We buy for a group of public food depots that pack goods for schools and hospitals. Crates there are still stacked by hand, and we intend to tender for palletizing robot arms, each with a crate gripper.

1. Quantity: 300 robots a year. Price aim: €48,000 each, without the control cabinet.
2. Carry 180 kg, gripper included, at 3,195 mm from the base's turning axis to the centre of the tool flange. The load stays level throughout.
3. Stack crates on pallets 150 mm high, up to 1.8 m above the floor. Pallets stand all round the robot, 1.6 to 2.6 m from its axis.
4. Turn about the base at 120°/s or more in short moves.
5. Handle Euro crates of 600 × 400 × 145 mm, 558 × 368 mm inside, up to 30 kg, with a rib whose underside lies 120 mm below the rim. Pick up a crate that stands 12 mm off its place. Hold it if power or air fails.
6. Also take the grippers we own: twelve M12 screws on a 125 mm circle, an 80 mm centring spigot, and a hole for an 8 mm pin at 50 mm radius, midway between two screws.
7. Floor space: at most 1,600 × 1,250 mm. Total mass: at most 1,750 kg. Our trucks lift 1,200 kg at a time.
8. Halls run from 0 to 45 °C and are hosed down. Sealing: IP65.
9. The cabinet comes from another lot. It feeds the motors from a 400 V supply and gives 24 V; the site gives air at 6 bar. All connections must be on one side of the base.
10. Depot fitters change drives with hand tools and keep the spares, so there should be few kinds.
11. The maker is a machine-building works. Tooling must pay for itself within one year's output, and two fitters with a hoist assemble each robot.

**Design reasoning**

**What 180 kg at 3,195 mm asks**

With 350 mm from the turning axis to the shoulder, the payload alone loads the shoulder with 180 × 9.81 × 2.845 = 5.0 kN m. The arm's own weight adds about 4.5 kN m (estimate), so the shoulder needs 9.5 kN m at rest.

Lower arm 1,350, forearm 1,220 and wrist 280 mm give 350 + 1,350 cos 5° + 1,220 + 280 = 3,195 mm.

The highest far place needs a stand. With the top crate of a 1.8 m stack held 150 mm above its place at 2.6 m, the wrist would lie 2,585 mm from the shoulder of a robot on the floor. The arm is 2,570 mm long. A 350 mm pedestal closes the gap, and is lifted on its own.

**Keeping the load level, and holding the arm up**

| Choice | Options at the brief's limits | Result |
|---|---|---|
| Level flange | Parallel rods: the lower arm sweeps 135°, so a 150 mm crank keeps a lever of at most 57 mm at both ends. The payload's 0.49 kN m at the wrist then puts 8.6 kN in the rod, and every pivot needs grease in a washed hall | loses |
| | A driven wrist axis, A5 | chosen |
| Shoulder | No balancer: 9.5 kN m / (229.8 × 0.8) = 52 N m, a third and larger motor | loses |
| | Counterweight: 4.5 kN m at 0.6 m is 765 kg, which takes the total past 1,750 kg | loses |
| | Coil spring with the same force and rate: deflected by 0.93 m | too long |
| | Oil cylinder with two gas accumulators | chosen |

The cylinder has a 50 mm bore and a 28 mm rod, an area of 1,348 mm². At 190 bar it pulls 25.6 kN on a 176 mm lever with the arm stretched out: 4.5 kN m. A2 keeps 5.0 kN m.

**Five drives from two motors**

Price and spares both ask for few kinds. One 30 N m motor serves A1 to A3, and one of 8.5 N m serves A5 and A6. The cycloidal reducers set the difference. Their main bearings are the joints' only bearings.

| Axis | Needed at rest, kN m | Motor × ratio × 0.8 | Rated / peak |
|---|---|---|---|
| A1 turn | 0 | 30 × 188.7 → 4.5 | 4.0 / 10 |
| A2 shoulder | 5.0 | 30 × 229.8 → 5.5 | 5.5 / 14 |
| A3 elbow | 3.9 | 30 × 219.4 → 5.3 | 4.5 / 11 |
| A5 wrist | 0.6 | 8.5 × 141 → 0.96 | 0.95 / 2.4 |
| A6 flange | 0 | 8.5 × 82.4 → 0.56 | 0.48 / 1.2 |

Where the rating is below the product, the reducer sets it. A3 carries the payload's 2.65 kN m at 1.5 m, and about 1.2 for forearm and wrist (estimate). On A1 the payload's inertia is 180 × 3.195² = 1,840 kg m², so peak torque gives 5.4 rad/s² before the arm takes its share. At 120°/s its motor runs at 20 × 188.7 = 3,770 rpm, under its limit of 4,500 but above its rated 3,000.

A1's bearings see a tilting moment of up to 22 kN m (estimate). Over their 328 mm spread that is 67 kN, against 110 rated.

**Iron near the shoulder, aluminium beyond the elbow**

Each kilogram in the middle of the forearm costs A2 9.81 × 1.96 = 19 N m, and A2 has only 0.5 kN m in hand. The forearm's 11 mm shell, about 0.7 m round and 1.2 m long, weighs 25 kg in aluminium and 66 kg in iron. Iron would use 0.8 kN m. So forearm and swing frame are aluminium. Base, turntable and lower arm are ductile iron, whose stiffness is worth more there than its weight costs.

At 300 a year, patterns and cores for sand casting should pay back within the year, and dies for pieces this large should not; quotes have to show it. Welded box arms would need no pattern, but many hours of welding and straightening on each robot.

| Pieces | Material | Process and what it asks |
|---|---|---|
| Base, turntable, lower arm | ductile iron | sand cast, milled: 2° draft, 4 mm stock on seats |
| Forearm, swing frame | A356 | sand cast, milled |
| Tool flange | stainless 304 | turned, milled, drilled |
| Pinions | 16MnCr5 | turned, hobbed, case-hardened; necks for the hob's run-out |
| Cable tubes | C45 | turned, seal track hardened and ground |
| Balancer eyes, block | C45 | milled |
| Balancer rod, pins, spacer | 42CrMo4 | turned; rod and pins ground |
| Barrel / piston | S355 / ductile iron | turned |
| Pedestal | S355 | plates welded, deck milled afterwards |
| Hood, jaws | stainless 304 | laser-cut, bent |
| Gripper plate / adapter, posts | 6061-T6 | laser-cut / turned |
| Connector boxes / lids | 6063-T6 / 5052-H32 | one extrusion, sawn / laser-cut |

The lower arm's wall is 12 mm, and grows to 24 round the elbow's opening. Both its reducer seats are milled in one set-up, so that A2 and A3 come out parallel. The pedestal's 35 mm deck is milled to 30 in two lanes after stress relief, because welding would pull a finished face out of flat.

**Turning past a full circle**

A1 turns ±185°, so every pallet place can be reached. A fixed stop cannot allow more than one turn. A finger on the base swings 32° to either side, meets a buffer, and then lies between the turntable's lug and a cast backstop. At A2 and A3 a lug with two buffers meets cast ears.

**Cables, air and connections**

The cable set, 42 mm thick, rises through A1's 90 mm tube, passes the horn that holds the balancer and then parts into two hoses. Between its clamps it has 1,600 mm to twist: 185° / 1.6 m = 116° a metre, for cable rated 180. One hose takes the motor cables of A3 to A6 through the lower arm; the other runs outside it and takes air and signals to a rotary joint inside A6. The pin that turns this joint stands in a 12 mm web of the tool flange, because a pin on the gripper would leave the buyer's own grippers without air and signals. Lead and hose pass the web through a 44 mm opening. One panel on the base carries the motor, data, tool and air connections.

**Gripping a crate that stands askew**

Two jaws hook under the rib, so the weight hangs on steel and not on air pressure. Four 32 mm posts enter the crate's corners with 3 mm of play. Their tips narrow to 6 mm, so they catch an error of 3 + 13 = 16 mm. A crate that is 1 % small from moulding and cold leaves only 0.2 mm of play, and is still caught at 0.2 + 13 = 13.2 mm; tips of 10 mm would catch it at about 11, short of the 12 asked. The jaws open 40 mm, and their lips pass 25 mm outside the crate. At A1's top speed of 137°/s a 30 kg crate pulls sideways with 30 × 2.39² × 3.195 = 550 N, which two posts take at 12 MPa in bending, where 6061-T6 yields at about 240. End locks keep the jaws shut without air.

**Bought parts, assembly and service**

Motors, reducers, accumulators, seals, rotary joint, jaw cylinders, valves and hose holders are bought.

1. Weld, relieve and mill the pedestal.
2. Join turntable, A1 reducer and base, and bolt them to the deck.
3. Fit A1's motor, then add lower arm, forearm and wrist, each with its reducers already in, and their motors.
4. Fit balancer, gripper and rotary joint.
5. Lay the cables, close the boxes, fill with oil and set the zero marks.

A motor comes off with its pinion after two plugs and four screws. On the level axes the oil is drained and the arm propped first, because the brake goes with the motor. Hand tools do for this, with a sling for a large motor's 27 kg. A reducer also needs a hoist, for the arm beyond it; whether the depots have one is a question to the buyer. Four M20 threads in the base's foot take fork pockets, and four in the deck take eye bolts.

**Check against the brief**

| Need | Verdict |
|---|---|
| Price | not costed, which must be done against the €48,000 before release; two motor sizes, the balancer, sand castings and a shared box section serve it |
| 180 kg at 3,195 mm, level | not shown yet: A2 needs 5.0 of its 5.5 kN m at 20 °C, on an estimated arm moment that must first be worked out from the pieces' masses; at 0 °C the gas pulls less and A2 comes just under its 5.5 kN m by estimate, to be tested |
| Stacking window | met by the arm, but the jaws need 46 mm beside a crate's ends to open, so crates cannot stand tight end to end; two in line take 2 × 600 + 46 = 1,246 mm and some clearance for their play, and the buyer has to say whether his pallets allow that; at the window's corners A2 lies between −27° and −101°, A3 between 45° and 133° |
| 120°/s | top speed met, 137; with full load only for short moves. At full load and reach, speeding up and braking take 2.09² / 5.4 = 0.81 rad, or 46°, and more with the arm's share, still to be calculated; the buyer's shortest moves must be known |
| Crate 12 mm off | met, 16 with a crate of nominal size and 13.2 with one that is 1 % small from moulding and cold. The posts also need the top 51 mm of the crate's corners free of goods |
| Hold without power or air | met at the gripper by hooks and end locks; the motors' brakes, which hold the arm, still need a specified torque, at A2 at least 5.5 kN m / 229.8 = 24 N m for a hall at 0 °C, and are to be tested |
| Existing grippers | screws, pin and bore match, but the bore is only 8 mm deep, so the buyer must give his spigots' length; the flange's own pin turns the rotary joint with any gripper, but for air and signals a gripper's spigot must let lead and hose through |
| Floor space | met, 1,400 × 1,110 mm over the feet |
| Mass | 1,592 of 1,750 kg by estimate, too close to call met before the first robot is weighed: robot 1,020, pedestal 545, gripper and crate 27; lifts of about 1,020 and 545 kg, under the trucks' 1,200 |
| 0 to 45 °C | to be tested cold; for the hot end, the motors' loss of torque above 40 °C is to be worked out, and the balancer's 272 bar at 55 °C measured, as its bursting disc may open at 285 |
| IP65 | to be tested |
| Connections on one side | met, one panel takes 400 V, 24 V and 6 bar |
| Few spares | met for motors, two kinds; missed for reducers and pinions, five kinds of each. A2's reducer at the elbow too would add 36 kg there, and 36 × 9.81 × 1.345 = 475 N m of the 500 that A2 has in hand at 20 °C, and more than it has at 0 °C, so the buyer is asked whether five will do |
| Tooling, two fitters | patterns, no large dies, payback not shown yet; assembly time to be tested |

These weak spots stay open:

- The cable loops at A1, A2, A3 and over the wrist flex hard and need a life test.
- The stops are meant for peak torque and a slow overrun, not a crash at full speed, which could throw the load at someone. I accept this only once safety-rated limits on position and speed brake each axis before its stop, which asks the same grade of the resolver board and of the cabinet's drivers. This need is missed so far: each axis's braking distance, the board's circuit and what the cabinet's lot must supply have to be worked out. The model doesn't have these limits, and the robot isn't released without them. A2's peak torque puts 14 / 0.244 = 57 kN on its stop; a strength sum for lugs, ears and buffers is due too.
- The turntable's heavy pivot boss may hold a shrinkage void, so the first castings should be X-rayed.
- Edges between cast and milled faces need fettling by hand.

design.py (build123d, millimetres) builds the pieces and their assembly, and ends with product, the parts list, where each made piece names the folder of its shop programs. Its other words: bodies: what moves as one, the first standing still; joins: how the copies of a body hold; joints: a tree, each at 0 in the pose drawn; stops: copies that meet at the end of a range; loops: pins that close a linkage; couples: gears, screws, belts and cables; followers: pushed along until they touch; order: each copy with the way it comes from, and how far; show: about six seconds of the product at work; stands: false if it is held, hung or bolted down; mounted: what a wall, door or bench holds; pushed: stays until it is moved on; yearly: how many are made in a year; spec: the ratings, loads, sizes and flows of such a product; drives: what moves each axis; tools: tool points with their payload; harnesses: wires and cables with their ends, holds and runs, cut to length. Part 1 of 4:

FILE: design.py
"""Five-axis palletizing robot, 180 kg at 3,195 mm, on a pedestal, with a crate gripper.

The robot's own frame has X forward, Y to its left and Z up from the mounting face.
"""

import math
from collections import defaultdict, namedtuple
from dataclasses import dataclass
from functools import cache

from build123d import *


SHOULDER_X, SHOULDER_Z = 350, 675
LOWER_ARM, FOREARM = 1350, 1220
WRIST_OUT, WRIST_DOWN = 280, 250
POSE = {"A1": 90, "A2": -115, "A3": 132, "A5": 73, "A6": -12}
RANGE = {"A1": (-185, 185), "A2": (-140, -5), "A3": (0, 155), "A5": (-15, 122.5), "A6": (-350, 350)}  # A5 follows A2 and A3

# Shop sizes
STOCK = 4  # on cast faces that are machined
DRAFT, BLEND = 2, 10
LEAD = 1  # lead-in of pilots and seats
EDGE_BREAK = 0.4  # ground on the free cut edges of the pedestal, the hose plate and the gripper's hood
PLAY, WIDE_PLAY, PRESS = 0.04, 0.12, 0.04  # off a spigot's diameter, off a reducer's, off the seat of a pressed ring
PITCH = {3: 0.5, 4: 0.7, 5: 0.8, 6: 1, 8: 1.25, 10: 1.5, 12: 1.75, 16: 2, 20: 2.5, 24: 3}
CLEAR = {3: 3.4, 4: 4.5, 5: 5.5, 6: 6.6, 8: 9, 10: 11, 12: 13.5, 16: 17.5, 20: 22, 24: 26}
HEAD = {3: (5.5, 2.5), 4: (7, 3), 5: (8.5, 4), 6: (10, 5), 8: (13, 6), 10: (16, 8), 12: (18, 10), 16: (24, 14)}
PLUG = (12, 1.5)  # oil plug thread, DIN 908

# Pedestal
PEDESTAL_L, PEDESTAL_W = 1400, 1000
PEDESTAL_H = 350
DECK_T, WEB_T, FOOT_T, FOOT_W, WELD_LAND = 30, 8, 20, 130, 10
DECK_PLATE, LANE_W = 35, 270  # after welding, two lanes for the base's pads are milled down to DECK_T, flat within 0.1
SLING_PITCH = (860, 1200)  # four M20 for eye bolts, by which the pedestal is lifted
BULKHEAD_X = (-676, -140, 140, 676)
ANCHOR_PITCH, ANCHOR_OUT = 400, 35

# Base; its connector side is -X of its own frame
FOOTPRINT, FOOT_CORNER, PAD_H, FOOT_TOP = 754, 140, 14, 42
BASE_TOP = 235
BASE_BOLTS = [(i * a, j * b) for a, b in ((325, 215), (215, 325)) for i in (1, -1) for j in (1, -1)]
PAD_AT, BOLT_SEAT = 270, 40
CONE = [(0, 30), (285, 30), (285, FOOT_TOP + 1), (240, FOOT_TOP + 4, 24), (172, 205, 60), (169, BASE_TOP + 9), (0, BASE_TOP + 9)]
CONE_ROOM = [(0, -40), (216, -40), (218, PAD_H), (216, 55, 30), (152, 197, 8), (0, 197)]
WINDOW_ANGLES, WINDOW_TOP = (65, 115, -65, -115), 222
WINDOW_FRAME = [(30, 262, 184), (WINDOW_TOP, 212, 140)]  # z, radius of the face, width
WINDOW, WINDOW_Z = (98, 76), 138
POCKET_PITCH, POCKET_SEAT = (260, 660), (46, 39)  # four M20 for two bolt-on fork pockets, which come off on site; diameter and z of their seats
DUCT_FACE, DUCT_W, DUCT_ROOM, DUCT_Z = 380, 310, (238, 154), 127
PANEL, PANEL_T, PANEL_SCREWS = (300, 184), 8, (274, 130)
BOX, BOX_DEEP, BOX_WALL, BOX_Y, BOX_SCREWS = (110, 170), 85, 4, 73, (96, 156)
BOX_EAR = (57, 6)  # a screw channel outside the middle of each long side: x, radius
BOX_CHANNEL, BOX_LUG = 7, 13  # the channels' bore leaves the M5 screws room for the extrusion's scatter; size of the corner lugs
LID_T, GASKET_T = 5, 2  # the gaskets, 50 Shore A, are drawn free; the lids squeeze them by a fifth at the screws and by an eighth between
BOARD, BOARD_T, BOARD_UP, BOARD_HOLES, STANDOFF = (92, 108), 1.6, 14, (82, 98), 8
MOTOR_SOCKET, MOTOR_SOCKET_CUT, MOTOR_SOCKET_SCREWS = (43, 140), (35, 112), (32, 130)  # size 24 B bulkhead housing
ENTRY, ENTRY_T, ENTRY_PITCH, ENTRY_X = (58, 147), 17, 21, (BOX_Y + 12, 12 - BOX_Y)  # split cable entry frames, also size 24 B
LARGE_CABLE_D, SMALL_CABLE_D, SIGNAL_CABLE_D = 15.5, 9.6, 6.8
DATA_SOCKET_UP, TOOL_SOCKET_UP, AIR_UP, EARTH_UP = -58, 40, -24, -60
STRAP_X, STRAP_UP = -36, (-62, -14, 62)  # the motor box's three earth screws on the panel
STRAP_OUT, LID_EARTH_UP, FRAME_EARTH_UP = 70, 36, 51  # where their straps end: in the lower wall, on the lid, on the socket's frame
FINGER_X, FINGER_Z, FINGER_L, FINGER_W, FINGER_T = -350, 266, 120, 24, 24.4
FINGER_PIN, FINGER_HUB = 20, 22
FINGER_SWING, FINGER_SOLID = 32, 38  # the swing at which it touches a buffer, and at which it lies on the cast backstop
FINGER_SHOULDER, FINGER_SUNK = 30, 5  # the shoulder stands in the base and leaves the ground finger 0.6 of end play
STOP_DECK, STOP_DECK_X, STOP_TOP = (122, 290, 250), -316, 306  # plan and top of the deck; top of what stands on it
ABUTMENT, BACKSTOP = (54, 68, 42), (103, 28, 68)  # behind a buffer, and behind the finger's nose: how far along the finger, width, depth

# Lofted bodies: x, y from and to, z from and to, y of the lower and upper crown, fullness below and above the parting; a fullness near 1 makes a crease
# The lower arm's flanks stay wider than the elbow's opening, and the wrist's cheek flares into its pot at the top
NECK_ROWS = [(400, 118, 206, -120, 152, 150, 146, 0.8, 0.6), (450, 118, 256, -128, 146, 165, 154, 0.8, 0.6), (510, 118, 316, -133, 112, 190, 170, 0.8, 0.6),
             (590, 119, 360, -134, 62, 215, 186, 0.8, 0.6), (680, 124, 372, -132, 26, 235, 215, 0.8, 0.6), (770, 166, 376, -122, 14, 265, 255, 0.8, 0.6)]
LOWER_ARM_ROWS = [(-40, -412, -165, -180, 214, -205, -335, 0.5, 0.95), (-10, -418, -163, -193, 243, -205, -335, 0.56, 0.95),
                  (25, -422, -161, -201, 250, -205, -335, 0.62, 0.95), (80, -423, -158, -195, 228, -208, -330, 0.62, 0.9),
                  (160, -421, -166, -165, 176, -235, -320, 0.76, 0.78), (270, -417, -214, -120, 155, -290, -318, 0.92, 0.7),
                  (450, -402, -226, -88, 150, -300, -314, 0.96, 0.68), (650, -385, -212, -78, 150, -288, -298, 0.96, 0.68),
                  (860, -362, -198, -78, 145, -272, -280, 0.96, 0.68), (1060, -335, -180, -80, 128, -252, -258, 0.88, 0.68),
                  (1200, -294, -152, -96, 118, -212, -215, 0.68, 0.68), (1300, -234, -134, -118, 120, -172, -172, 0.72, 0.72),
                  (1375, -180, -130, -112, 112, -155, -155, 0.72, 0.72)]
FOREARM_ROWS = [(20, -150, 163, -80, 36, 10, 10, 0.75, 0.75), (130, -104, 168, -84, 40, 35, 35, 0.75, 0.75), (300, -48, 178, -85, 72, 65, 65, 0.72, 0.72),
                (450, -58, 188, -85, 85, 65, 65, 0.7, 0.7), (620, -88, 187, -85, 85, 52, 52, 0.7, 0.7), (780, -104, 168, -83, 78, 35, 35, 0.7, 0.7),
                (920, -106, 138, -76, 62, 18, 18, 0.72, 0.72), (1060, -100, 112, -54, 44, 5, 5, 0.74, 0.74), (1150, -98, 104, -43, 38, 2, 2, 0.75, 0.75),
                (1215, -98, 100, -40, 36, 0, 0, 0.75, 0.75)]
CHEEK_ROWS = [(5, 47, 84, -78, 78, 66, 66, 0.85, 0.85), (60, 46, 88, -90, 64, 67, 67, 0.85, 0.85), (120, 39, 101, -108, 22, 67, 67, 0.55, 0.85),
              (180, 20, 124, -126, 7, 62, 62, 0.35, 0.85), (245, 20, 96, -132, 6, 60, 60, 0.85, 0.85)]

# Turntable
DRUM, DRUM_RIM = [(0, 235), (216, 242), (224, 280, 40), (224, 437, 26), (0, 443)], 456
DRUM_ROOM = [(110, 394), (203, 394, 8), (203, 422, 14), (110, 422)]
BOWL = [(0, -164), (190, -164), (190, -146), (211, -146, 8), (217, 0), (215, 24, 12), (0, 24)]
BOWL_ROOM = [(0, -92), (126, -92), (134, -110, 4), (161, -110), (165, -115), (191, -115, 3), (196, 0), (191, 170), (0, 170)]
TUBE_SEAT, MOTOR_PAD = 136, (194, 70, 262)
WEB, WEB_Y, WEB_THICK = [(135, 405), (205, 545), (240, 770), (-10, 690, 500), (-335, 655), (-335, 570), (-160, 405)], -110, 30
PIVOT_X, PIVOT_Z, PIVOT_SEAT, PIVOT_DEEP, BALANCER_Y = -330, 600, 140, 66, -335
HORN_ANGLE, HORN_FACE = -45, BALANCER_Y + 41
HORN = [(60, 66, 224), (0, 72, 230), (-110, 67, 215), (HORN_FACE - STOCK, 58, 6)]  # Y, radius, length toward the drum
LUG, LUG_Z = [(210, 19), (265, 10), (272, 2.5)], (269, 329)  # half its plan; its bevel brings the stop finger to the buffer at 187 degrees and to the backstop at 190
HOSE_FOOT = (-304, 0, 436)  # under the horn
CLAMP_FOOT, CLAMP_SEAT, CLAMP_LUG = (PIVOT_X, 130, 682), 62, (52, 34)  # on a lug of the horn, which keeps the cable loop off the lower arm
IRON_WALL = 14
GUSSET = [(230, 4), (430, 4), (430, 20), (315, 32, 110), (250, 90), (230, 90)]  # plan of the rim that sweeps from the bowl's foot into the neck
GUSSET_WALL = [(0, 0), (215, 0), (211, 100), (0, 100)]
NECK_FLOOR, WEEP_D, WEEP_AT, WEEP_SEAT = 462, 12, (165, 130), (20, 16)  # a hole at the floor of the neck's hollow lets wash water out to the left

# Lower arm: x from A2 to A3, z to the rear
HUB = [(0, -321), (162, -316, 30), (199, -272, 50), (213, -200, 80), (215, -150, 5), (0, -150)]
ELBOW_HUB = [(0, -190), (117, -190, 10), (135, -150, 30), (135, -116), (0, -116)]
ELBOW_SEAT, ELBOW_RECESS = 276, (100, -155)  # the recess: radius, floor
ARM_WALL, RELIEF = 12, {"A2": (68, 15), "A3": (62, 6)}  # radius and depth of the hollows under the carriers
THICK_WALLS = {160: 16, 1200: 16, 1300: 24}  # by x: at the end of the rod eye's slot, and where the shell runs out round the elbow's opening
JACK_R = 45  # three threads by which the elbow is pushed off its dowel
EYE_X, EYE_Z, EYE_SLOT, EYE_FACE, EYE_SEAT = 25, 190, 50, -395, 80
SLOT, SLOT_X, SLOT_Z = (212, 180, 26), 36, 218  # the rod eye's slot ends half round toward the elbow
ARCH_X, ARCH_R, ARCH_FLOOR = -100, 120, HUB[0][1] - 1
ARCH_PAD = 100  # diameter of a cast pad in the arch, over the ends of the blind holes that stand in A2's oil

# End stops: a lug of the lower arm carries a buffer on each side, which an ear of the housing squeezes square on
BUFFER_D, BUFFER_L, BUFFER_STUD = 50, 30, (10, 16)
STOP_R, STOP_Y, STOP_LUG, STOP_LUG_END = {"A2": 244, "A3": 205}, -117, 48, -90
STOP_EAR, STOP_EAR_END = [(-96, 0, 8), (36, 0, 8), (36, 26, 10), (-96, 80, 8)], -143
LUG_BOSS_TOP = -151  # the boss under A2's lug passes the bowl's rim, and both stay as cast
OVERRUN = 2  # degrees past the end of a range at which a buffer touches

# Mastering: a gauge, screwed on the back of a cartridge, pushes its pin into a notch of the next link
GAUGE_L, GAUGE_STROKE, GAUGE_SEAT, NOTCH = 47, 5, 20, (3, 1.5, 12)
ZERO_ANGLE, GAUGE_EAR_END = {"A2": 120, "A3": 200}, -85  # where the stop lug passes the cartridge
GAUGE_ARM, GAUGE_ARM_T, GAUGE_ARM_SCREWS = 80, 10, 22  # the bracket of A1 and A6
GAUGE_PAD_R, GAUGE_PAD_Z, GAUGE_FLAT, WRIST_GAUGE = 184, 219, (128, -89.5), (88, 80, -62)

# Forearm and wrist
FOREARM_PARTING, FOREARM_WALL = -15, 11
ELBOW_BELL = [(0, -105), (172, -105, 4), (176, FOREARM_PARTING), (173, 44, 26), (0, 44)]
WRIST_BELL = [(0, -68), (111, -68, 18), (114, FOREARM_PARTING), (112, 30, 4), (0, 30)]
CORE_HOLES = [(875, 48, -1), (875, 48, 1), (340, 68, 1)]  # x, z, side
CORE_HOLE_D = 80
FOREARM_WEEP_AT = (1134, FOREARM_PARTING, -100)  # a hole in the underside, where the hollow ends at the wrist, lets wash water out
LOAD_PAD, LOAD_PAD_AT = (140, 44), (420, FOREARM_PARTING, 191)  # for supplementary loads
SWING_HUB = [(0, 43), (85, 43, 4), (85, 87, 16), (0, 90)]
SWING_POT = [(0, -144), (126, -144, 2), (133, -60, 200), (135, 0), (126, 9), (0, 9)]
FLANGE_D, FLANGE_PCD, FLANGE_BORE, FLANGE_PIN_R = 160, 125, 80, 50
FLANGE_L, FLANGE_COLLAR = 85, (176, 22)
WRIST_BORE = 26
UNION_D, UNION_L, UNION_FORK, UNION_T, DRIVER = 56, 120, 146, 5, (12, 120, 22.5)  # rotary joint in A6; diameter, length and radius of the pin that turns it
DRIVER_WEB, DRIVER_GATE = (8, 20), (44, -9)  # z of the tool flange's web, which holds that pin; diameter and y of the web's opening for lead and hose

# Balancer: x from the rear pivot to the rod eye
BEARING_BORE, BEARING_D, BEARING_W = 40, 68, 38  # SL04 5008
REAR_EYE_R, REAR_EYE_FACE, BALANCER_W, SPACER_L = 48, 60, 76, 22
REAR_EYE_STEP, VENT_AT, VENT_Z = 39, (43, -39), -20  # where the recess for the pin's head ends; x and z of the breather's seat, z of its drilling into the barrel
BARREL_D, BARREL_BORE, BARREL_SEAT = 65, 50, 8
BLOCK_X, BLOCK_L, BLOCK_H, GALLERY_X = 350, 61, 216, 372
BLOCK_BEVEL = 25  # on the block's upper front edge, which the lower arm passes as it leans back into its stop
TIE_PITCH, TIE_L, VESSEL_Z, GAUGE_Z = 56, 376, 86, 58
VESSEL_L = 208  # an accumulator of 0.75 l
VESSEL_THREAD, VESSEL_DRILLING = (18, 1.5), 30  # the tap drill of an accumulator's port goes right through the oil gallery
ROD_D, ROD_L, ROD_THREAD, ROD_END, PISTON_L = 28, 334, 20, 26, 26
ROD_SEAL, GUIDE_BUSH, WIPER, PISTON_GROOVE = (38, 7), (32, 15), (38, 5), (39, 4.2)  # the grooves are those of ISO 5597 and ISO 7425-1
CHAMBER, SEAL_GROOVE_AT = (44, 19), 24  # the oil chamber behind the rod seal; depth from the block's front to the seal's heel
PISTON_COLLAR, SPANNER_R, ROD_SOCKET, SEAL_LEAD = (40, 9), 16, (8, 10), (1.5, 4)
ROD_EYE_R, ROD_EYE_FACE, ROD_EYE_W = 46, 76, 42
PIN_SCREW_R = 29

# Hose holders and their brackets
HOSE_D, HOSE_H, THIN_HOSE_D, THIN_HOSE_H, BUNDLE_D, THIN_BUNDLE_D, SLEEVE_D = 48, 55, 27, 45, 42, 31, 17
HOLDER_FOOT, THIN_HOLDER_FOOT = 10, 8
BRACKET_T, BRACKET_W, BRACKET_FOOT, BRACKET_BEND = 8, 60, 66, 12
BRACKET_SCREWS = [(-16, -50), (16, -50)]
MAST_H, MAST_HOLES = 280, (105, 255)
STAY_W, STAY_T, STAY_Z, STAY_UP, STAY_SCREWS = 64, 12, 630, 170, (36, 56)  # carries the cable guide
GUIDE_BORE, GUIDE_H = 64, -WEB_Y - STOCK - STAY_T  # a ring on the A1 axis, in which the cable set turns freely
HOSE_PLATE = [(-330, 60, 10), (-330, -240, 100), (-210, -395, 20), (-130, -315, 20), (-278, -160, 100), (-278, 60, 10)]
HOSE_PLATE_T, HOSE_PLATE_SCREWS = 12, (30, -45)

# Gripper: z from the tool flange
ADAPTER_D, ADAPTER_T = 148, 20
HOOD, HOOD_H, HOOD_T, HOOD_NOTCH = (620, 420), 118, 1.5, (90, 22)
PLATE, PLATE_T, PLATE_WINDOW, PLATE_WINDOWS = (570, 400), 12, (150, 90), (320, 240)
PLATE_Z = -ADAPTER_T - HOOD_T - PLATE_T
SLIDE, SLIDE_X, SLIDE_SCREWS, YOKE_FACE, YOKE_SCREWS, JAW_STROKE = (116, 110, 50), 176, (80, 46), 250, 70, 40
VALVE, VALVE_Y, VALVE_SCREWS = (90, 50, 70), 160, 60
SENSOR, SENSOR_AT, SENSOR_SCREWS = (40, 14, 22), (150, 191), 28  # it looks at the middle of the crate's rim
CRATE, CRATE_TOP, CRATE_RIB = (600, 400, 145), -148, 120
CRATE_ROOM, CRATE_WALL, CRATE_RIB_PITCH = (558, 368), 3, 104
CRATE_FOOT = (30, 4)  # width and height of the rim that it stands on
JAW_W, JAW_T, JAW_LIP, JAW_NECK = 340, 3, 18, (290, 284)  # the neck's width, and x of its end
POST_D, POST_L, POST_TIP = 32, 165, (6, 25)
CRATE_PLAY = 3  # at each post and shut jaw: a moulded crate may be 0.5 % off its size, and as much again with its temperature

FLIP = Rot(180, 0, 0)
RIGHT, LEFT = Rot(90, 0, 0), Rot(-90, 0, 0)  # z toward -Y, and toward +Y
AHEAD, ASTERN = Rot(0, 90, 0), Rot(0, -90, 0)  # z toward +X, and toward -X


@dataclass(frozen=True)
class Motor:
    """An AC servo motor. z = 0 is its flange face, and its shaft points to -z."""
    width: int
    length: int
    plate: int
    pilot: int
    pitch: int  # of its four screws
    screw: int
    shaft: int
    seal: int  # outside diameter of the DIN 3760 lip seal that keeps the reducer's oil from bearing and brake
    spline: tuple  # module, teeth
    journal: int  # the bore in front of the spline, which centres the pinion
    bolt: int  # length of its screws
    roof: int  # the wall that it stands on, in which they end blind
    plugs: tuple  # threads of the power and the resolver plug

    def at(self, share):
        return round(self.length * share)

    @property
    def pinion_z(self):
        return -self.roof - 5

    @property
    def sockets(self):
        """The mouths of the power and the resolver socket."""
        return [Pos(self.width / 2 + 9 + plug // 2, -35, self.at(share)) * RIGHT for plug, share in zip(self.plugs, (0.68, 0.88))]


LARGE = Motor(180, 245, 14, 130, 152, 12, 40, 55, (1.25, 20), 28, 30, 30, (40, 23))
SMALL = Motor(110, 205, 10, 80, 92, 8, 30, 42, (1, 18), 21, 20, 20, (23, 23))
JOURNAL_Z, SPLINE_Z, NECK_R = (-12, 6), (19, 39), 1


@dataclass(frozen=True)
class Drive:
    """A cycloidal reducer with its motor. z = 0 is the carrier's output face, and the motor lies toward +z"""
    flange: float  # radii of the case
    pilot: float
    seat: float
    ball: int  # section of the main bearings
    length: int
    rim: int  # thickness of the case's flange
    pins: int
    pin_r: float
    throw: float
    bore: float
    cam: int  # radius of the cranks' eccentric bearings
    gears: tuple  # module, teeth of the sun and of a crank, width
    case_screws: tuple  # number, size, length
    out_screws: tuple  # number, size, length, radius
    motor: Motor
    motor_z: int
    motor_turn: int
    wheel: tuple = None  # first stage of a hollow reducer: module, teeth of the pinion and of the wheel, width
    hub: tuple = None  # the two ball bearings of its centre gear: bore, diameter, width
    hub_roof: int = 0  # the wall over the upper one, in which the cable tube's screws end blind
    through: bool = False  # the carrier is bolted through its posts
    plug_turn: int = 90
    dowel: tuple = None  # a flattened pin in the carrier's face: diameter, length, radius
    washer: int = 0  # thickness of a steel ring under the output screws' heads

    @property
    def lip(self):
        return self.seat - self.ball + self.ball // 3

    @property
    def face(self):
        return self.length - 14

    @property
    def pin_circle(self):
        return self.seat - self.ball // 3

    @property
    def disc_t(self):
        return round(self.length * 0.16)

    @property
    def cell(self):
        """The room between the carrier's two plates."""
        low = round(self.length * 0.37)
        return low, low + 2 * self.disc_t + 3

    @property
    def crank_r(self):
        return self.gears[0] * (self.gears[1] + self.gears[2]) / 2

    @property
    def post(self):
        """Radius and width of the carrier's posts."""
        width = round(min(self.cam * 1.25, (self.seat - self.ball - self.bore) / 2))
        return self.seat - self.ball - self.ball // 2 - width / 2, width

    @property
    def crank_d(self):
        return self.cam * (1.4 if self.wheel else 1.6)

    @property
    def hub_z(self):
        """Where the centre gear's bearings begin: one lies in the carrier, one in a boss under the housing's roof."""
        return self.length - self.hub[2], self.motor_z - self.hub_roof - self.hub[2]

    @property
    def hub_boss(self):
        """That boss's radius, and z of its face."""
        return self.hub[1] / 2 + 9, self.hub_z[1] + 2

    @property
    def offset(self):
        return self.wheel[0] * (self.wheel[1] + self.wheel[2]) / 2 if self.wheel else 0

    @property
    def pinion(self):
        module, teeth, _, width = self.wheel or self.gears
        return module, teeth, width + 2

    @property
    def sun_ratio(self):
        return 1 + self.pins * self.gears[2] / self.gears[1]

    @property
    def motor_seat(self):
        return Pos(self.offset, 0, self.motor_z) * Rot(0, 0, self.motor_turn)

    @property
    def tube_r(self):
        return self.bore - 1

    @property
    def case_holes(self):
        return ring((self.flange + self.pilot) / 2, self.case_screws[0], 180 / self.case_screws[0])

    @property
    def out_holes(self):
        number, _, _, radius = self.out_screws
        return [at for a in (47, 60, 73) for at in ring(radius, 3, a)] + ring(INNER_SCREW_R, 3, 60) if self.through else ring(radius, number, 180 / number)

    @property
    def out_grip(self):
        """What an output screw passes before it reaches its thread."""
        return self.length - POST_SCREW_SUNK if self.through else self.out_screws[2] - round(self.out_screws[1] * 1.5)

    @property
    def tube_screws(self):
        return [Pos(0, 0, self.motor_z) * at for at in ring(self.tube_r + 10, 4, 45)]

    @property
    def oil_plugs(self):
        """On a level axis the upper one fills and the lower one drains. A1 drains through the base, A6 with the wrist turned over."""
        radius = self.tube_r + 42 if self.wheel else self.pilot - 15
        return [Pos(0, 0, self.motor_z - self.motor.roof + PLUG[0]) * at for at in ring(radius, 2, self.plug_turn)]

    @property
    def sump_r(self):
        """The shallow pocket under a hollow carrier, whose O-ring keeps the oil from the output screws."""
        return self.out_screws[3] - round(1.65 * self.out_screws[1])


DRIVES = {
    "A1": Drive(200, 178, 165, 28, 140, 30, 52, 5, 2, 51, 27, (2, 66, 39, 14), (16, 12, 50), (18, 16, 60, 122), LARGE, 218, 90, wheel=(2.5, 19, 113, 22), hub=(110, 140, 16), hub_roof=26, plug_turn=130),
    "A2": Drive(190, 165, 153, 20, 135, 30, 52, 5, 1.8, 20, 27, (2, 15, 66, 12), (20, 12, 65), (12, 16, 140, 110), LARGE, 185, -90, through=True, dowel=(16, 40, 110)),
    "A3": Drive(158, 137, 126, 16, 115, 24, 52, 4, 1.4, 16, 21, (1.5, 15, 63, 12), (20, 10, 45), (24, 12, 45, 85), LARGE, 165, 90, dowel=(12, 30, 103)),
    "A5": Drive(97, 82, 75, 12, 76, 16, 40, 3, 1.1, 12, 13, (1.25, 14, 49, 12), (12, 8, 30), (12, 10, 50, 50), SMALL, 116, -90, dowel=(10, 24, 57), washer=5),
    "A6": Drive(113, 98, 90, 14, 84, 16, 40, 3, 1.4, 36, 14, (1.25, 69, 30, 8), (12, 8, 30), (12, 8, 40, 68), SMALL, 170, -90, wheel=(1.5, 27, 121, 14), hub=(80, 100, 10), hub_roof=21, plug_turn=50),
}
A1, A2, A3, A5, A6 = DRIVES.values()
# A1 is tilted by 12 kN m at rest and 22 at most: 37 and 67 kN on 40 degree bearings with a spread of 328, rated 110 kN running and 160 standing.
# Friction under the output screws holds 19 kN m at A2, 17 at A3 and 4.3 at A5, against peaks of 14, 11 and 2.4; the dowels come on top.
PRESSURE_RING = (70, 130)  # spreads the 48 kN of each of A5's screws over the aluminium, 70 MPa on average
INNER_SCREW_R, POST_SCREW_SUNK, FACE_RING_R = 82, 20, 128
SHIFT, BACKLASH = 0.3, 0.12
RECESS, SEAL_W, SEAL_H, TUBE_FLANGE = 5, 10, 10, (17, 6)
TRACK_END = 4  # up to this z a cable tube's nose is hardened to 55 HRC and plunge-ground, free of lead, for its lip seal
GLAND = 2.4  # room for an O-ring of 3, which it squeezes by a fifth

# Where each reducer lies in the link that holds its case, and in the link that holds its carrier
IN_HOUSING = {"A1": Pos(0, 0, BASE_TOP) * Rot(0, 0, 90), "A2": Pos(SHOULDER_X, -281, SHOULDER_Z) * LEFT, "A3": Pos(0, -125, 0) * LEFT,
              "A5": Pos(FOREARM, 52, 0) * RIGHT, "A6": Pos(WRIST_OUT, 0, FLANGE_L - WRIST_DOWN) * Rot(0, 0, 130)}
ON_CARRIER = {"A1": Pos(0, 0, BASE_TOP), "A2": Pos(0, IN_HOUSING["A2"].position.Y, 0) * LEFT, "A3": Pos(LOWER_ARM, 0, 0) * IN_HOUSING["A3"],
              "A5": Pos(-FOREARM, 0, 0) * IN_HOUSING["A5"], "A6": Pos(0, 0, FLANGE_L)}
LINKS = {"A1": ("turntable", "base"), "A2": ("turntable", "lower arm"), "A3": ("forearm", "lower arm"), "A5": ("forearm", "wrist"), "A6": ("wrist", "tool")}

FRAME = {"base": Pos(0, 0, PEDESTAL_H) * Rot(0, 0, 180)}
FRAME["turntable"] = FRAME["base"] * Rot(0, 0, POSE["A1"])
FRAME["lower arm"] = FRAME["turntable"] * Pos(SHOULDER_X, 0, SHOULDER_Z) * Rot(0, POSE["A2"], 0)
FRAME["forearm"] = FRAME["lower arm"] * Pos(LOWER_ARM, 0, 0) * Rot(0, POSE["A3"], 0)
FRAME["wrist"] = FRAME["forearm"] * Pos(FOREARM, 0, 0) * Rot(0, POSE["A5"] - 90, 0)
FRAME["tool"] = FRAME["wrist"] * Pos(WRIST_OUT, 0, -WRIST_DOWN) * Rot(0, 0, POSE["A6"])

PANEL_SEAT = Location(Plane((-DUCT_FACE, 0, DUCT_Z), (0, -1, 0), (-1, 0, 0)))
MAST_SEAT = Pos(WRIST_OUT, -54, FLANGE_L - WRIST_DOWN + A6.motor_z)
STAY_SEAT = Pos(0, WEB_Y + STOCK, STAY_Z) * LEFT * Rot(0, 0, 180)
GUIDE_SEAT = STAY_SEAT * Pos(0, STAY_UP, STAY_T) * Rot(0, 0, 90)
UNDER_PLATE = HOSE_FOOT[2] - HOSE_PLATE_T

# Hose holders: link and foot, with the hose along the foot's x
HOLDERS = {
    "base": ("base", Pos(-172, 0, 165) * FLIP),
    "horn": ("turntable", Pos(CLAMP_FOOT) * Rot(0, 0, 90)),
    "rear": ("turntable", Pos(HOSE_FOOT[0], -8, UNDER_PLATE) * FLIP * Rot(0, 0, 90)),
    "motor out": ("turntable", Pos(-165, -312, UNDER_PLATE) * FLIP * Rot(0, 0, 35)),
    "tool out": ("turntable", Pos(-210, -358, UNDER_PLATE) * FLIP * Rot(0, 0, 45)),
    "arch": ("lower arm", Pos(-15, -326, 0) * RIGHT * Rot(0, 0, -25)),  # close to the A2 axis, so that the loop below keeps its span
    "arm low": ("lower arm", Pos(270, -428, 0) * RIGHT * Rot(0, 0, -8)),
    "arm high": ("lower arm", Pos(1100, -332, 0) * RIGHT * Rot(0, 0, 12)),
    "tool 1": ("forearm", Pos(600, -104, 36) * RIGHT * Rot(0, 0, -16)),
    "tool 2": ("forearm", Pos(945, -100, -8) * RIGHT * Rot(0, 0, 6)),
    "motor 1": ("forearm", Pos(500, -104, -12) * RIGHT * Rot(0, 0, -14)),
    "motor 2": ("forearm", Pos(680, -104, -56) * RIGHT * Rot(0, 0, -12)),
    "motor 3": ("forearm", Pos(860, -104, -78) * RIGHT),
}
THIN_HOLDERS = {
    "bore": ("wrist", MAST_SEAT * Pos(0, 0, MAST_HOLES[0]) * LEFT * Rot(0, 0, 90)),
    "crown": ("wrist", MAST_SEAT * Pos(0, 0, MAST_HOLES[1]) * LEFT * Rot(0, 0, -18)),
}


# ---------------------------------------------------------------- sketches and bodies

def ring(radius, number, start=0):
    return [Pos(*polar(radius, start + 360 * k / number)) for k in range(number)]


def polar(radius, angle):
    return radius * math.cos(math.radians(angle)), radius * math.sin(math.radians(angle))


def grid(pitch):
    return [Pos(i * pitch[0] / 2, j * pitch[1] / 2) for i in (-1, 1) for j in (-1, 1)]


def outline(corners):
    """A face in XY through corners (x, y) or (x, y, radius)."""
    points, ends = [Vector(*c[:2]) for c in corners], []
    for k, (corner, here) in enumerate(zip(corners, points)):
        if len(corner) == 2:
            ends.append((here,))
            continue
        back, on = (points[k - 1] - here).normalized(), (points[(k + 1) % len(points)] - here).normalized()
        half = math.acos(back.dot(on)) / 2
        leg = corner[2] / math.tan(half)
        ends.append((here + back * leg, here + (back + on).normalized() * (corner[2] / math.sin(half) - corner[2]), here + on * leg))
    edges = []
    for k, end in enumerate(ends):
        edges.append(Edge.make_line(ends[k - 1][-1], end[0]))
        if len(end) == 3:
            edges.append(Edge.make_three_point_arc(*end))
    face = Face(Wire(edges))
    return face if face.normal_at().Z > 0 else -face


def half_section(corners):
    """The same from corners (radius, z), to be revolved about Z."""
    return Plane.XZ * outline(corners)


def spun(corners, at=Pos()):
    return at * Rot(0, 0, 37) * Solid.revolve(half_section(corners), 360, Axis.Z)


def rod(d, z0, z1, at=Pos()):
    return at * Pos(0, 0, z0) * Rot(0, 0, 37) * Solid.make_cylinder(d / 2, z1 - z0)


def sleeve(bore, d, z0, z1):
    return half_section([(bore / 2, z0), (d / 2, z0), (d / 2, z1), (bore / 2, z1)])


def panel(w, h, r):
    return outline([(i * w / 2, j * h / 2, r) for i, j in ((-1, -1), (1, -1), (1, 1), (-1, 1))])


def drafted(w, h, r, z0, z1, at=Pos()):
    """A block of w x h at z0 that narrows toward z1."""
    less = 2 * abs(z1 - z0) * math.tan(math.radians(DRAFT))
    return at * Solid.make_loft([Pos(0, 0, z0) * panel(w, h, r).outer_wire(), Pos(0, 0, z1) * panel(w - less, h - less, r).outer_wire()], True)


def boss(at, r, length):
    """A cast boss under a machined seat."""
    return spun([(0, -length), (r + length / 12, -length), (r, STOCK - 1), (0, STOCK - 1)], at)


def ear(at, near, far):
    """A lug on the rim of a housing, from the parting to both sides; at is its seat's centre on the parting, with x outward."""
    return [drafted(96, 56, 22, 0, z, at * Pos(-20, 0)) for z in (near, -far)]


def section(x, y0, y1, z0, z1, crown0, crown1, full0, full1):
    """An outline across X. It is widest at z = 0, the parting, and leans in from there by the draft."""
    edges = []
    for y, z, crown, full, way in ((y1, z1, crown1, full1, 1), (y0, z1, crown1, full1, -1), (y0, z0, crown0, full0, 1), (y1, z0, crown0, full0, -1)):
        side, top = Vector(x, y, 0), Vector(x, crown, z)
        corner = Vector(x, y - math.copysign(z * math.tan(math.radians(DRAFT)), y - crown), z)
        edges.append(Edge.make_bezier(*[side, side + (corner - side) * full, top + (corner - top) * full, top][::way]))
    return Wire(edges)


def even(rows, count):
    """Rows at even steps, on curves that pass through the given ones without overshoot."""
    steps = [math.hypot(b[0] - a[0], 2 * max(abs(v - u) for u, v in zip(a[1:5], b[1:5]))) for a, b in zip(rows, rows[1:])]
    rates = [[(v - u) / h for u, v in zip(a, b)] for a, b, h in zip(rows, rows[1:], steps)]
    slopes = [rates[0], *([2 * p * q / (p + q) if p * q > 0 else 0 for p, q in zip(a, b)] for a, b in zip(rates, rates[1:])), rates[-1]]
    for i in range(count):
        s, k = i * sum(steps) / (count - 1), 0
        while k < len(steps) - 1 and s > steps[k]:
            s, k = s - steps[k], k + 1
        t, h = s / steps[k], steps[k]
        yield [(1 + 2 * t) * (1 - t) ** 2 * a + t * (1 - t) ** 2 * h * p + t * t * (3 - 2 * t) * b + t * t * (t - 1) * h * q
               for a, b, p, q in zip(rows[k], rows[k + 1], slopes[k], slopes[k + 1])]


def body(rows, at=Plane.XY):
    return Solid.make_loft([at * section(*row) for row in even(rows, 5 * len(rows) // 2)])


def inset(rows, wall):
    return [(x, y0 + wall, y1 - wall, z0 + wall, max(z1 - wall, 2), *rest) for x, y0, y1, z0, z1, *rest in rows]


@cache
def gear(module, teeth, shift, backlash=BACKLASH, pressure=20):
    """An involute gear's face, with a tooth on +x."""
    alpha, pitch = math.radians(pressure), module * teeth / 2
    base, tip, root = pitch * math.cos(alpha), pitch + module * (1 + shift), pitch - module * (1.25 - shift)
    thick = module * (math.pi / 2 + 2 * shift * math.tan(alpha)) - backlash

    def half(r):
        roll = math.acos(min(base / r, 1))
        return math.degrees(thick / (2 * pitch) + math.tan(alpha) - alpha - math.tan(roll) + roll)

    start, edges = max(base, root), []
    for k in range(teeth):
        a = 360 * k / teeth
        for side in (-1, 1):
            flank = [polar(r, a + side * half(r)) for r in (start, (start + tip) / 2, tip)]
            edges.append(Edge.make_three_point_arc(*flank))
            if start > root:
                edges.append(Edge.make_line(polar(root, a + side * half(start)), flank[0]))
        edges.append(Edge.make_line(polar(tip, a - half(tip)), polar(tip, a + half(tip))))
        edges.append(Edge.make_line(polar(root, a + half(start)), polar(root, a + 360 / teeth - half(start))))
    face = Face(Wire(edges))
    return face if face.normal_at().Z > 0 else -face


def strip(path, t, r=None):
    """The section of a sheet that is bent at right angles, inner radius r or t; the metal lies to the left of the path."""
    points, near, far, r = [Vector(*p) for p in path], [], [], r or t
    ways = [(b - a).normalized() for a, b in zip(points, points[1:])]
    for k, point in enumerate(points):
        legs = ways[max(k - 1, 0):k + 1]
        other = point + sum((Vector(-way.Y, way.X) for way in legs), Vector()) * t
        radii = ((), ()) if len(legs) == 1 else ((r,), (r + t,)) if legs[0].cross(legs[1]).Z < 0 else ((r + t,), (r,))
        near.append((point.X, point.Y, *radii[0]))
        far.append((other.X, other.Y, *radii[1]))
    return outline(near + far[::-1])


# ---------------------------------------------------------------- machined features
# Each lies at a place whose z points out of the metal. "face" clears a round seat and "pad" an oblong one, up to depth above the place;
# "bore", "drill", "ream", "tap", "groove", "slot" and "notch" go down by depth. "more" is the diameter that is open before, a length or a thread's pitch.

Cut = namedtuple("Cut", "kind at d depth more")


def cuts(kind, places, d, depth, more=0):
    more = more or (PITCH[d] if kind == "tap" else 0)
    return [Cut(kind, at, d, depth, more) for at in ([places] if isinstance(places, Location) else places)]


def within(frame, features):
    return [cut._replace(at=frame * cut.at) for cut in features]


def machine(features):
    """Takes the features off the part that is being built."""
    tools = []
    for kind, at, d, depth, more in features:
        r = d / 2
        if kind == "face":
            tool = rod(d, 0, depth, at)
        elif kind == "pad":
            tool = at * Pos(-r, -more / 2) * Solid.make_box(d, more, depth)
        elif kind == "bore":
            tool = spun([(0, -depth), (r, -depth), (r, -LEAD), (r + LEAD, 0), (0, 0)], at)
        elif kind == "slot":
            tool = at * Solid.extrude(panel(more + d, d, r - 0.01), (0, 0, -depth))
        elif kind == "notch":
            tool = at * Solid.make_loft([Pos(0, 0, -z) * panel(more + d - 2 * z, d - 2 * z, r - z - 0.01).outer_wire() for z in (0, depth - 0.1)], True)
        elif kind == "tap":
            core = r - more / 2
            tool = spun([(0, -depth - 2 * more), (core, -depth - 2 * more), (core, -depth), (r, -depth), (r, 0), (0, 0)], at)
        else:
            tool = rod(d, -depth, 0, at)
        tools.append(tool)
    if tools:
        add(tools, mode=Mode.SUBTRACT)


def gear_room(axis, mouth=-40):
    """The cored room for a reducer and its gears, open at both ends."""
    g, at = DRIVES[axis], IN_HOUSING[axis]
    roof, wall = g.motor_z - g.motor.roof, g.pilot - STOCK
    bell = [(wall, mouth)] if g.through else [(g.flange + 6, mouth), (g.flange + 6, g.face - STOCK), (wall, g.face - STOCK)]
    neck, ceiling = [], roof
    if g.hub:
        (outer, face), inner, ceiling = g.hub_boss, g.hub[1] / 2 - STOCK, g.motor_z - g.hub_roof - STOCK
        neck = [(outer + 1, roof, 2), (outer, face - STOCK), (inner, face - STOCK), (inner, ceiling)]
    rooms = [spun([(0, mouth), *bell, (wall, roof, 3), *neck, (0, ceiling)], at), rod(g.motor.shaft + 24, g.motor.pinion_z - g.pinion[2] - 10, 50, at * g.motor_seat)]
    return rooms + [rod(2 * (g.tube_r - STOCK), ceiling - 5, g.motor_z + 50, at)] * bool(g.wheel)


def housing_cuts(axis):
    """Seats and holes for a reducer's case, its motor, its oil plugs, its centre gear and its cable tube."""
    g, motor = DRIVES[axis], DRIVES[axis].motor
    face, size = Pos(0, 0, g.face) * FLIP, g.case_screws[1]
    features = cuts("face", face, 2 * g.flange + 6, STOCK + 1, 2 * (g.pilot - STOCK)) + cuts("bore", face, 2 * g.pilot, 14, 2 * (g.pilot - STOCK))
    if g.through:
        seats = [at * Pos(0, 0, g.face + 42) for at in g.case_holes]
        features += cuts("face", seats, 20, 6) + cuts("drill", seats, CLEAR[size], 44)
    else:
        features += cuts("tap", [at * face for at in g.case_holes], size, g.case_screws[2] - g.rim + 3)
    features += cuts("bore", g.motor_seat, motor.pilot, 10, motor.shaft + 24) + cuts("tap", [g.motor_seat * at for at in grid([motor.pitch] * 2)], motor.screw,
                                                                                        motor.bolt - motor.plate + math.ceil(1.5 * PITCH[motor.screw]))
    features += cuts("face", g.oil_plugs, 20, motor.roof - PLUG[0] + 1) + cuts("tap", g.oil_plugs, PLUG[0], 17, PLUG[1])
    if g.wheel:
        (bore, d, _), (outer, face), floor = g.hub, g.hub_boss, g.hub_z[1] + g.hub[2]
        seat = d + WIDE_PLAY / 2 * (d > 100)  # F7 where it is milled, H7 where it is bored
        features += cuts("face", Pos(0, 0, face) * FLIP, 2 * outer + 4, STOCK + 1, d - 2 * STOCK) + cuts("bore", Pos(0, 0, face) * FLIP, seat, floor - face, seat - 2 * STOCK)
        features += cuts("face", Pos(0, 0, floor + 1.5) * FLIP, (bore + d) / 2, STOCK + 1.5, 2 * (g.tube_r - STOCK))
        features += cuts("bore", Pos(0, 0, g.motor_z), 2 * g.tube_r, motor.roof + 2, 2 * (g.tube_r - STOCK)) + cuts("tap", g.tube_screws, 6, 12)
    return within(IN_HOUSING[axis], features)


def carrier_cuts(axis, face_d, sunk, open_d=0):
    """The seat and the holes for a reducer's carrier; sunk: how deep the screws' heads lie."""
    g = DRIVES[axis]
    rim, size = Pos(0, 0, RECESS), g.out_screws[1]
    features = cuts("face", rim, face_d, STOCK + 1, open_d) + cuts("bore", rim, 2 * g.lip, RECESS, open_d)
    if g.dowel:
        features += cuts("ream", Pos(g.dowel[2], 0), g.dowel[0], g.dowel[1] / 2)
    if g.through:
        features += cuts("tap", g.out_holes, size, g.out_screws[2] - g.out_grip + 3)
    else:
        seat = Pos(0, 0, g.washer - g.out_grip) * FLIP
        features += cuts("drill", g.out_holes, CLEAR[size], g.out_grip + 1)
        features += cuts("face", seat, PRESSURE_RING[1] + 1, sunk) if g.washer else cuts("face", [at * seat for at in g.out_holes], HEAD[size][0] + 2, sunk)
    return within(ON_CARRIER[axis], features)


def holder_feet(link):
    return [at for on, at in HOLDERS.values() if on == link]


def holder_cuts(link):
    feet = holder_feet(link)
    return cuts("face", feet, 46, STOCK + 2) + cuts("tap", feet, 8, 13)


def tapped_through(places, size, thread, wall):
    return cuts("tap", places, size, thread) + cuts("drill", places, size - PITCH[size], wall)


def on_stop_circle(axis, angle, y):
    """A place in a housing on the path of the stop lug, with x outward and z toward the lower arm."""
    centre = IN_HOUSING[axis].position
    return Pos(centre.X, y, centre.Z) * RIGHT * Rot(0, 0, angle) * Pos(STOP_R[axis], 0)


def beside_finger(side, swing, along, gap):
    """A place beside the flank of the swung stop finger, with y away from the finger."""
    return Pos(FINGER_X, 0) * Rot(0, 0, side * swing) * Pos(along, 0) * Rot(0, 0, 90 * (1 - side)) * Pos(0, FINGER_W / 2 + gap)


LUG_X = {"A2": STOP_R["A2"], "A3": LOWER_ARM - STOP_R["A3"]}
LUG_SWEEP = {"A2": [-end for end in RANGE["A2"][::-1]], "A3": [180 + end for end in RANGE["A3"]]}
ABUTMENTS = [beside_finger(side, FINGER_SWING, ABUTMENT[0], BUFFER_L) for side in (1, -1)]
# Once the buffer has given 6 mm, the finger's nose lies flat between lug and backstop. A1's peak torque presses it with 57 kN, which does not pass through the pivot.
STOP_BLOCKS = [(at, ABUTMENT) for at in ABUTMENTS] + [(beside_finger(side, FINGER_SOLID, BACKSTOP[0], 0), BACKSTOP) for side in (1, -1)]
BUFFER_SEATS = {"base": [at * Pos(0, 0, FINGER_Z + FINGER_T / 2) * RIGHT for at in ABUTMENTS],
                "lower arm": [Pos(x, STOP_Y) * side * Pos(0, 0, STOP_LUG / 2) for x in LUG_X.values() for side in (Pos(), FLIP)]}

GAUGE_ARMS = {"A1": Rot(0, 0, WINDOW_ANGLES[2]) * Pos(GAUGE_PAD_R, 0, GAUGE_PAD_Z), "A6": Pos(WRIST_OUT, *GAUGE_FLAT) * LEFT * Rot(0, 0, 90)}
GAUGE_ARM_HOLES = [Pos(0, side * GAUGE_ARM_SCREWS / 2) for side in (1, -1)]
TO_NOTCH, NOTCH_Y = Pos(0, 0, -GAUGE_L - GAUGE_STROKE), STOP_LUG_END - 2
GAUGE_SEATS = {"A1": GAUGE_ARMS["A1"] * Pos(GAUGE_ARM, 0) * FLIP, "A5": Pos(WRIST_GAUGE) * LEFT * Rot(0, 0, -math.degrees(math.atan2(WRIST_GAUGE[2], WRIST_GAUGE[0]))),
               "A6": GAUGE_ARMS["A6"] * Pos(GAUGE_ARM, 0, GAUGE_ARM_T), **{axis: on_stop_circle(axis, ZERO_ANGLE[axis], NOTCH_Y) * TO_NOTCH * FLIP for axis in STOP_R}}


def buffer_cuts(link):
    return cuts("tap", BUFFER_SEATS[link], BUFFER_STUD[0], BUFFER_STUD[1] + 3)


def gauge_cuts(axis, sunk):
    return cuts("face", GAUGE_SEATS[axis], GAUGE_SEAT, sunk) + tapped_through(GAUGE_SEATS[axis], 8, 13, GAUGE_L)


def gauge_arm_cuts(axis, pad_at, *pad):
    return within(GAUGE_ARMS[axis], cuts("pad", Pos(pad_at, 0), *pad) + cuts("tap", GAUGE_ARM_HOLES, 6, 12))


def notch_cuts(places):
    return cuts("face", places, GAUGE_SEAT, STOCK) + cuts("notch", places, *NOTCH)


def stop_ears(axis, parting):
    """The two ears that the buffers strike, and the one that holds the gauge cartridge."""
    gap = STOP_LUG / 2 + BUFFER_L - (parting - STOP_Y) * math.tan(math.radians(DRAFT))
    ears = ear(on_stop_circle(axis, ZERO_ANGLE[axis], parting), parting - GAUGE_EAR_END, 14)
    for end, side in zip(LUG_SWEEP[axis], (-1, 1)):
        for half, hand, height in ((Pos(), side, parting - STOP_EAR_END), (FLIP, -side, 14)):
            plan = outline([(x, hand * (gap + y), r) for x, y, r in STOP_EAR[::hand]])
            ears.append(on_stop_circle(axis, end + side * OVERRUN, parting) * half * Solid.extrude_taper(plan, (0, 0, height), DRAFT))
    return ears


# ---------------------------------------------------------------- base

BASE_PINS = [Pos(PAD_AT, PAD_AT), Pos(-PAD_AT, -PAD_AT)]
DRAIN = Pos(0, 78, BASE_TOP - A1.out_grip) * FLIP  # reached through a window; the drain hose is left off
WINDOWS = [Rot(0, 0, a - 90) * Pos(0, 0, WINDOW_Z) * LEFT for a in WINDOW_ANGLES]
# The robot travels folded, with A1 at 0. The truck's tines lie along X on both sides of the cone, clear of the cable set, which crosses behind the windows.
POCKET_SEATS = [Pos(0, 0, POCKET_SEAT[1]) * at for at in grid(POCKET_PITCH)]
FINGER_SEAT = Pos(FINGER_X, 0, FINGER_Z)
BASE_CUTS = [
    *cuts("pad", [Rot(0, 0, a) * Pos(PAD_AT * math.sqrt(2), 0) * FLIP for a in (45, 135, 225, 315)], 100, STOCK + 1, 250),
    *cuts("drill", [Pos(*at) * FLIP for at in BASE_BOLTS], CLEAR[24], FOOT_TOP + 2), *cuts("ream", [at * FLIP for at in BASE_PINS], 20.05, 26),
    *holder_cuts("base"), *cuts("face", [Pos(*at, BOLT_SEAT) for at in BASE_BOLTS], 50, STOCK),
    *cuts("face", POCKET_SEATS, POCKET_SEAT[0], STOCK), *cuts("tap", POCKET_SEATS, 20, POCKET_SEAT[1] - PAD_H + 5),
    *carrier_cuts("A1", 346, 6, 2 * A1.bore + 6), *cuts("bore", ON_CARRIER["A1"], 2 * A1.sump_r, GLAND, 2 * A1.bore + 6),
    *cuts("bore", ON_CARRIER["A1"] * Pos(0, 0, -GLAND), 2 * (A1.tube_r + SEAL_W), SEAL_H, 2 * A1.bore + 6),
    *cuts("face", DRAIN, 20, 6), *cuts("drill", DRAIN, 8, A1.out_grip), *cuts("tap", DRAIN, PLUG[0], 14, PLUG[1]),
    *cuts("face", FINGER_SEAT, 56, STOCK), *cuts("face", FINGER_SEAT * Pos(0, 0, -FINGER_SUNK), FINGER_PIN, FINGER_SUNK), *cuts("tap", FINGER_SEAT * Pos(0, 0, -FINGER_SUNK), 16, 26),
    *[cut for at, (_, width, _) in STOP_BLOCKS for cut in cuts("slot", at * Pos(0, -10, STOP_TOP), 20, STOP_TOP - STOP_DECK[2] - 1, min(width - 4, BUFFER_D))], *buffer_cuts("base"),
    *gauge_arm_cuts("A1", 11, 40, STOCK, WINDOW_FRAME[1][2]),
    *cuts("pad", PANEL_SEAT * Pos(0, -8), DUCT_W + 10, STOCK + 1, 226), *cuts("tap", [PANEL_SEAT * at for at in grid(PANEL_SCREWS)], 8, 15),
]

@cache
def base_skin():
    half, short = FOOTPRINT / 2, FOOTPRINT / 2 - FOOT_CORNER
    plan = [(half, short), (short, half), (-short, half), (-half, short), (-half, -short), (-short, -half), (short, -half), (half, -short)]
    with BuildPart() as part:
        extrude(Pos(0, 0, PAD_H) * outline([(*p, 40) for p in plan]), FOOT_TOP - PAD_H, taper=DRAFT)
        fillet(part.edges().group_by(Axis.Z)[-1], 6)
        add([drafted(88, 240, 36, PAD_H, -STOCK, Rot(0, 0, a) * Pos(PAD_AT * math.sqrt(2), 0)) for a in (45, 135, 225, 315)])
        add(spun(CONE))
        frame = Solid.make_loft([Pos(r - 70, 0, z) * panel(140, w, 22).outer_wire() for z, r, w in WINDOW_FRAME], True)
        frame = frame.fillet(12, frame.edges().group_by(Axis.Z)[-1])
        add([Rot(0, 0, a) * frame for a in WINDOW_ANGLES])
        add(drafted(290, DUCT_W, 6, PAD_H, WINDOW_TOP - 3, Pos(-DUCT_FACE - 11 + 145, 0)))
        split(bisect_by=Plane(Pos(-DUCT_FACE - STOCK - 0.8, 0, PAD_H) * Rot(0, 91, 0)))
        add([drafted(*STOP_DECK[:2], 24, 208, STOP_DECK[2], Pos(STOP_DECK_X, 0)), boss(FINGER_SEAT, 22, 30)])
        add([drafted(width, depth, 4, STOP_DECK[2] - 2, STOP_TOP, at * Pos(0, depth / 2 - STOCK)) for at, (_, width, depth) in STOP_BLOCKS])
    return part.part


@cache
def base_room():
    with BuildPart() as part:
        add(spun(CONE_ROOM))
        add(rod(2 * A1.bore + 6, 190, BASE_TOP + 50))
        extrude(PANEL_SEAT * Pos(0, 0, 30) * panel(*DUCT_ROOM, 14), -268)
        for at in WINDOWS:
            extrude(at * Pos(0, 0, 120) * panel(*WINDOW, 20), 160)
        add([boss(at, 20, 45) for at in holder_feet("base")], mode=Mode.SUBTRACT)
    return part.part


def casting(skin, room, features):
    with BuildPart() as part:
        add(skin)
        add(room, mode=Mode.SUBTRACT)
        machine(features)
    return part.part


def make_base():
    return casting(base_skin(), base_room(), BASE_CUTS)


# ---------------------------------------------------------------- turntable

SHOULDER = Pos(SHOULDER_X, 0, SHOULDER_Z) * LEFT
DRUM_TOP = Pos(0, 0, BASE_TOP + A1.motor_z)
UPRIGHT = Plane((0, 0, 0), (0, 0, 1), (0, 1, 0))
PIVOT = Pos(PIVOT_X, HORN_FACE, PIVOT_Z) * RIGHT
HOSE_PLATE_SEATS = [Pos(HOSE_FOOT[0], y, HOSE_FOOT[2]) * FLIP for y in HOSE_PLATE_SCREWS]
OUTER_MOTOR_HOLES = [DRUM_TOP * Pos(side * LARGE.pitch / 2, A1.offset + LARGE.pitch / 2) for side in (1, -1)]  # outside the oil, so they go through
STAY_HOLES = [STAY_SEAT * at for at in grid(STAY_SCREWS)]
WEEP_HOLE = Pos(*WEEP_AT, NECK_FLOOR + WEEP_D / 2 - 1) * LEFT
TURNTABLE_CUTS = [
    *housing_cuts("A1"), *cuts("face", Pos(0, 0, DRUM[1][1] + STOCK - 1) * FLIP, DRUM_RIM, STOCK + 1, 2 * A1.flange + 12),
    *cuts("pad", Pos(HOSE_FOOT) * Pos(0, -10) * FLIP, 56, STOCK + 4, 130), *cuts("tap", HOSE_PLATE_SEATS, 10, 20),
    *cuts("face", Pos(CLAMP_FOOT), CLAMP_SEAT, STOCK + 1), *tapped_through(Pos(CLAMP_FOOT), 8, 13, 30),
    *cuts("pad", DRUM_TOP * Pos(0, sum(MOTOR_PAD[1:]) / 2), MOTOR_PAD[0] + 2, 11, MOTOR_PAD[2] - MOTOR_PAD[1] + 4),
    *cuts("face", DRUM_TOP, TUBE_SEAT, STOCK, 2 * (A1.tube_r - STOCK)), *cuts("drill", OUTER_MOTOR_HOLES, LARGE.screw - PITCH[LARGE.screw], 60),
    *cuts("pad", STAY_SEAT, STAY_W + 4, STOCK, STAY_SCREWS[1] + 32), *tapped_through(STAY_HOLES, 8, 16, WEB_THICK + 5), *notch_cuts(Rot(0, 0, -WINDOW_ANGLES[2]) * GAUGE_SEATS["A1"] * TO_NOTCH),
    *housing_cuts("A2"), *cuts("face", IN_HOUSING["A2"] * A2.motor_seat, 266, STOCK + 1, LARGE.shaft + 24), *gauge_cuts("A2", 56),
    *cuts("face", PIVOT, PIVOT_SEAT, STOCK + 1, BEARING_BORE - 2 * STOCK), *cuts("bore", PIVOT, BEARING_BORE, PIVOT_DEEP), *cuts("tap", PIVOT * Pos(0, 0, -PIVOT_DEEP), 16, 27),
    *cuts("face", WEEP_HOLE, *WEEP_SEAT), *cuts("drill", WEEP_HOLE, WEEP_D, 20),
]


def horn(rows, wall=0):
    """The balancer's horn: a web at the drum that narrows to the pivot."""
    rims = [Pos(PIVOT_X, y, PIVOT_Z) * RIGHT * Rot(0, 0, HORN_ANGLE) * Pos(length / 2, 0) * panel(length + 2 * (r - wall), 2 * (r - wall), r - wall - 1).outer_wire()
            for y, r, length in rows]
    return Solid.make_loft(rims, True)


@cache
def turntable_skin():
    with BuildPart() as part:
        extrude(Pos(0, WEB_Y) * RIGHT * outline(WEB), WEB_THICK)
        fillet(part.edges().filter_by(Axis.Y, reverse=True), 11)
        add([spun(DRUM), boss(DRUM_TOP, TUBE_SEAT / 2 - 1, 20), drafted(STAY_W + 2, STAY_SCREWS[1] + 30, 8, -10, STOCK - 1, STAY_SEAT)])
        add(drafted(MOTOR_PAD[0], 70, 3, *MOTOR_PAD[1:], Pos(0, 0, 428) * LEFT))
        add(body(NECK_ROWS, UPRIGHT))
        add(spun(BOWL, SHOULDER))
        add(spun(GUSSET_WALL, SHOULDER) & Solid.extrude(outline(GUSSET), (0, 0, SHOULDER_Z)))
        add(stop_ears("A2", 0))
        add(horn(HORN))
        add([drafted(44, 90, 8, 0, y, Pos(HOSE_FOOT) * Pos(0, 0, 39) * LEFT) for y in (44, -66)])
        add([drafted(*CLAMP_LUG, 3, 0, y, Pos(PIVOT_X, 0, CLAMP_FOOT[2] - 9) * LEFT) for y in (CLAMP_FOOT[1] + 21, -21)])
        nose = Solid.extrude(outline(LUG + [(x, -y) for x, y in LUG[::-1]]), (0, 0, LUG_Z[1] + 1))
        add([drafted(160, LUG_Z[1] - LUG_Z[0], 6, 0, y, Pos(LUG[0][0], 0, sum(LUG_Z) / 2) * LEFT) & nose for y in (20, -20)])
    return part.part


@cache
def turntable_room():
    with BuildPart() as part:
        add(horn([(130, 63, 224), *HORN[:3], (-258, 60, 50)], IRON_WALL))
        add(spun([(0, -PIVOT_DEEP - 38), (20, -PIVOT_DEEP - 38, 6), (33, -PIVOT_DEEP - 2), (35, -30), (0, -30)], PIVOT), mode=Mode.SUBTRACT)
        add(rod(BEARING_BORE - 2 * STOCK, STOCK - PIVOT_DEEP, 50, PIVOT))
        add(rod(440, 200, 440), mode=Mode.SUBTRACT)
        add(gear_room("A1") + gear_room("A2", 60))
        add([spun(DRUM_ROOM), spun(BOWL_ROOM, SHOULDER)])
        add(body([(x, y0, y1, max(z0, -98), *rest) for x, y0, y1, z0, *rest in inset([(NECK_FLOOR, *NECK_ROWS[1][1:]), *NECK_ROWS[2:4]], IRON_WALL + 4)], UPRIGHT))
    return part.part


def make_turntable():
    return casting(turntable_skin(), turntable_room(), TURNTABLE_CUTS)


# ---------------------------------------------------------------- lower arm

EYE = Pos(EYE_X, EYE_FACE, EYE_Z) * RIGHT
KNOCK_OUT = Pos(EYE_X, -194, EYE_Z) * LEFT  # lets the air out of the eye pin's bore, and a drift in
JACK_HOLES = [Pos(LOWER_ARM, ELBOW_RECESS[1], 0) * RIGHT * at for at in ring(JACK_R, 3)]
LOWER_ARM_CUTS = [
    *carrier_cuts("A2", 2 * A2.pilot + 6, 0, 2 * RELIEF["A2"][0]), *carrier_cuts("A3", ELBOW_SEAT, 6, 2 * RELIEF["A3"][0]), *holder_cuts("lower arm"),
    *cuts("face", EYE, EYE_SEAT, 28), *cuts("bore", EYE, BEARING_BORE, 112), *cuts("tap", [EYE * at for at in ring(PIN_SCREW_R, 3, 30)], 6, 12),
    *cuts("drill", KNOCK_OUT, 8, 92), *cuts("tap", JACK_HOLES, 10, 28),
    *buffer_cuts("lower arm"), *notch_cuts([Pos(x, NOTCH_Y) * LEFT for x in LUG_X.values()]),
]
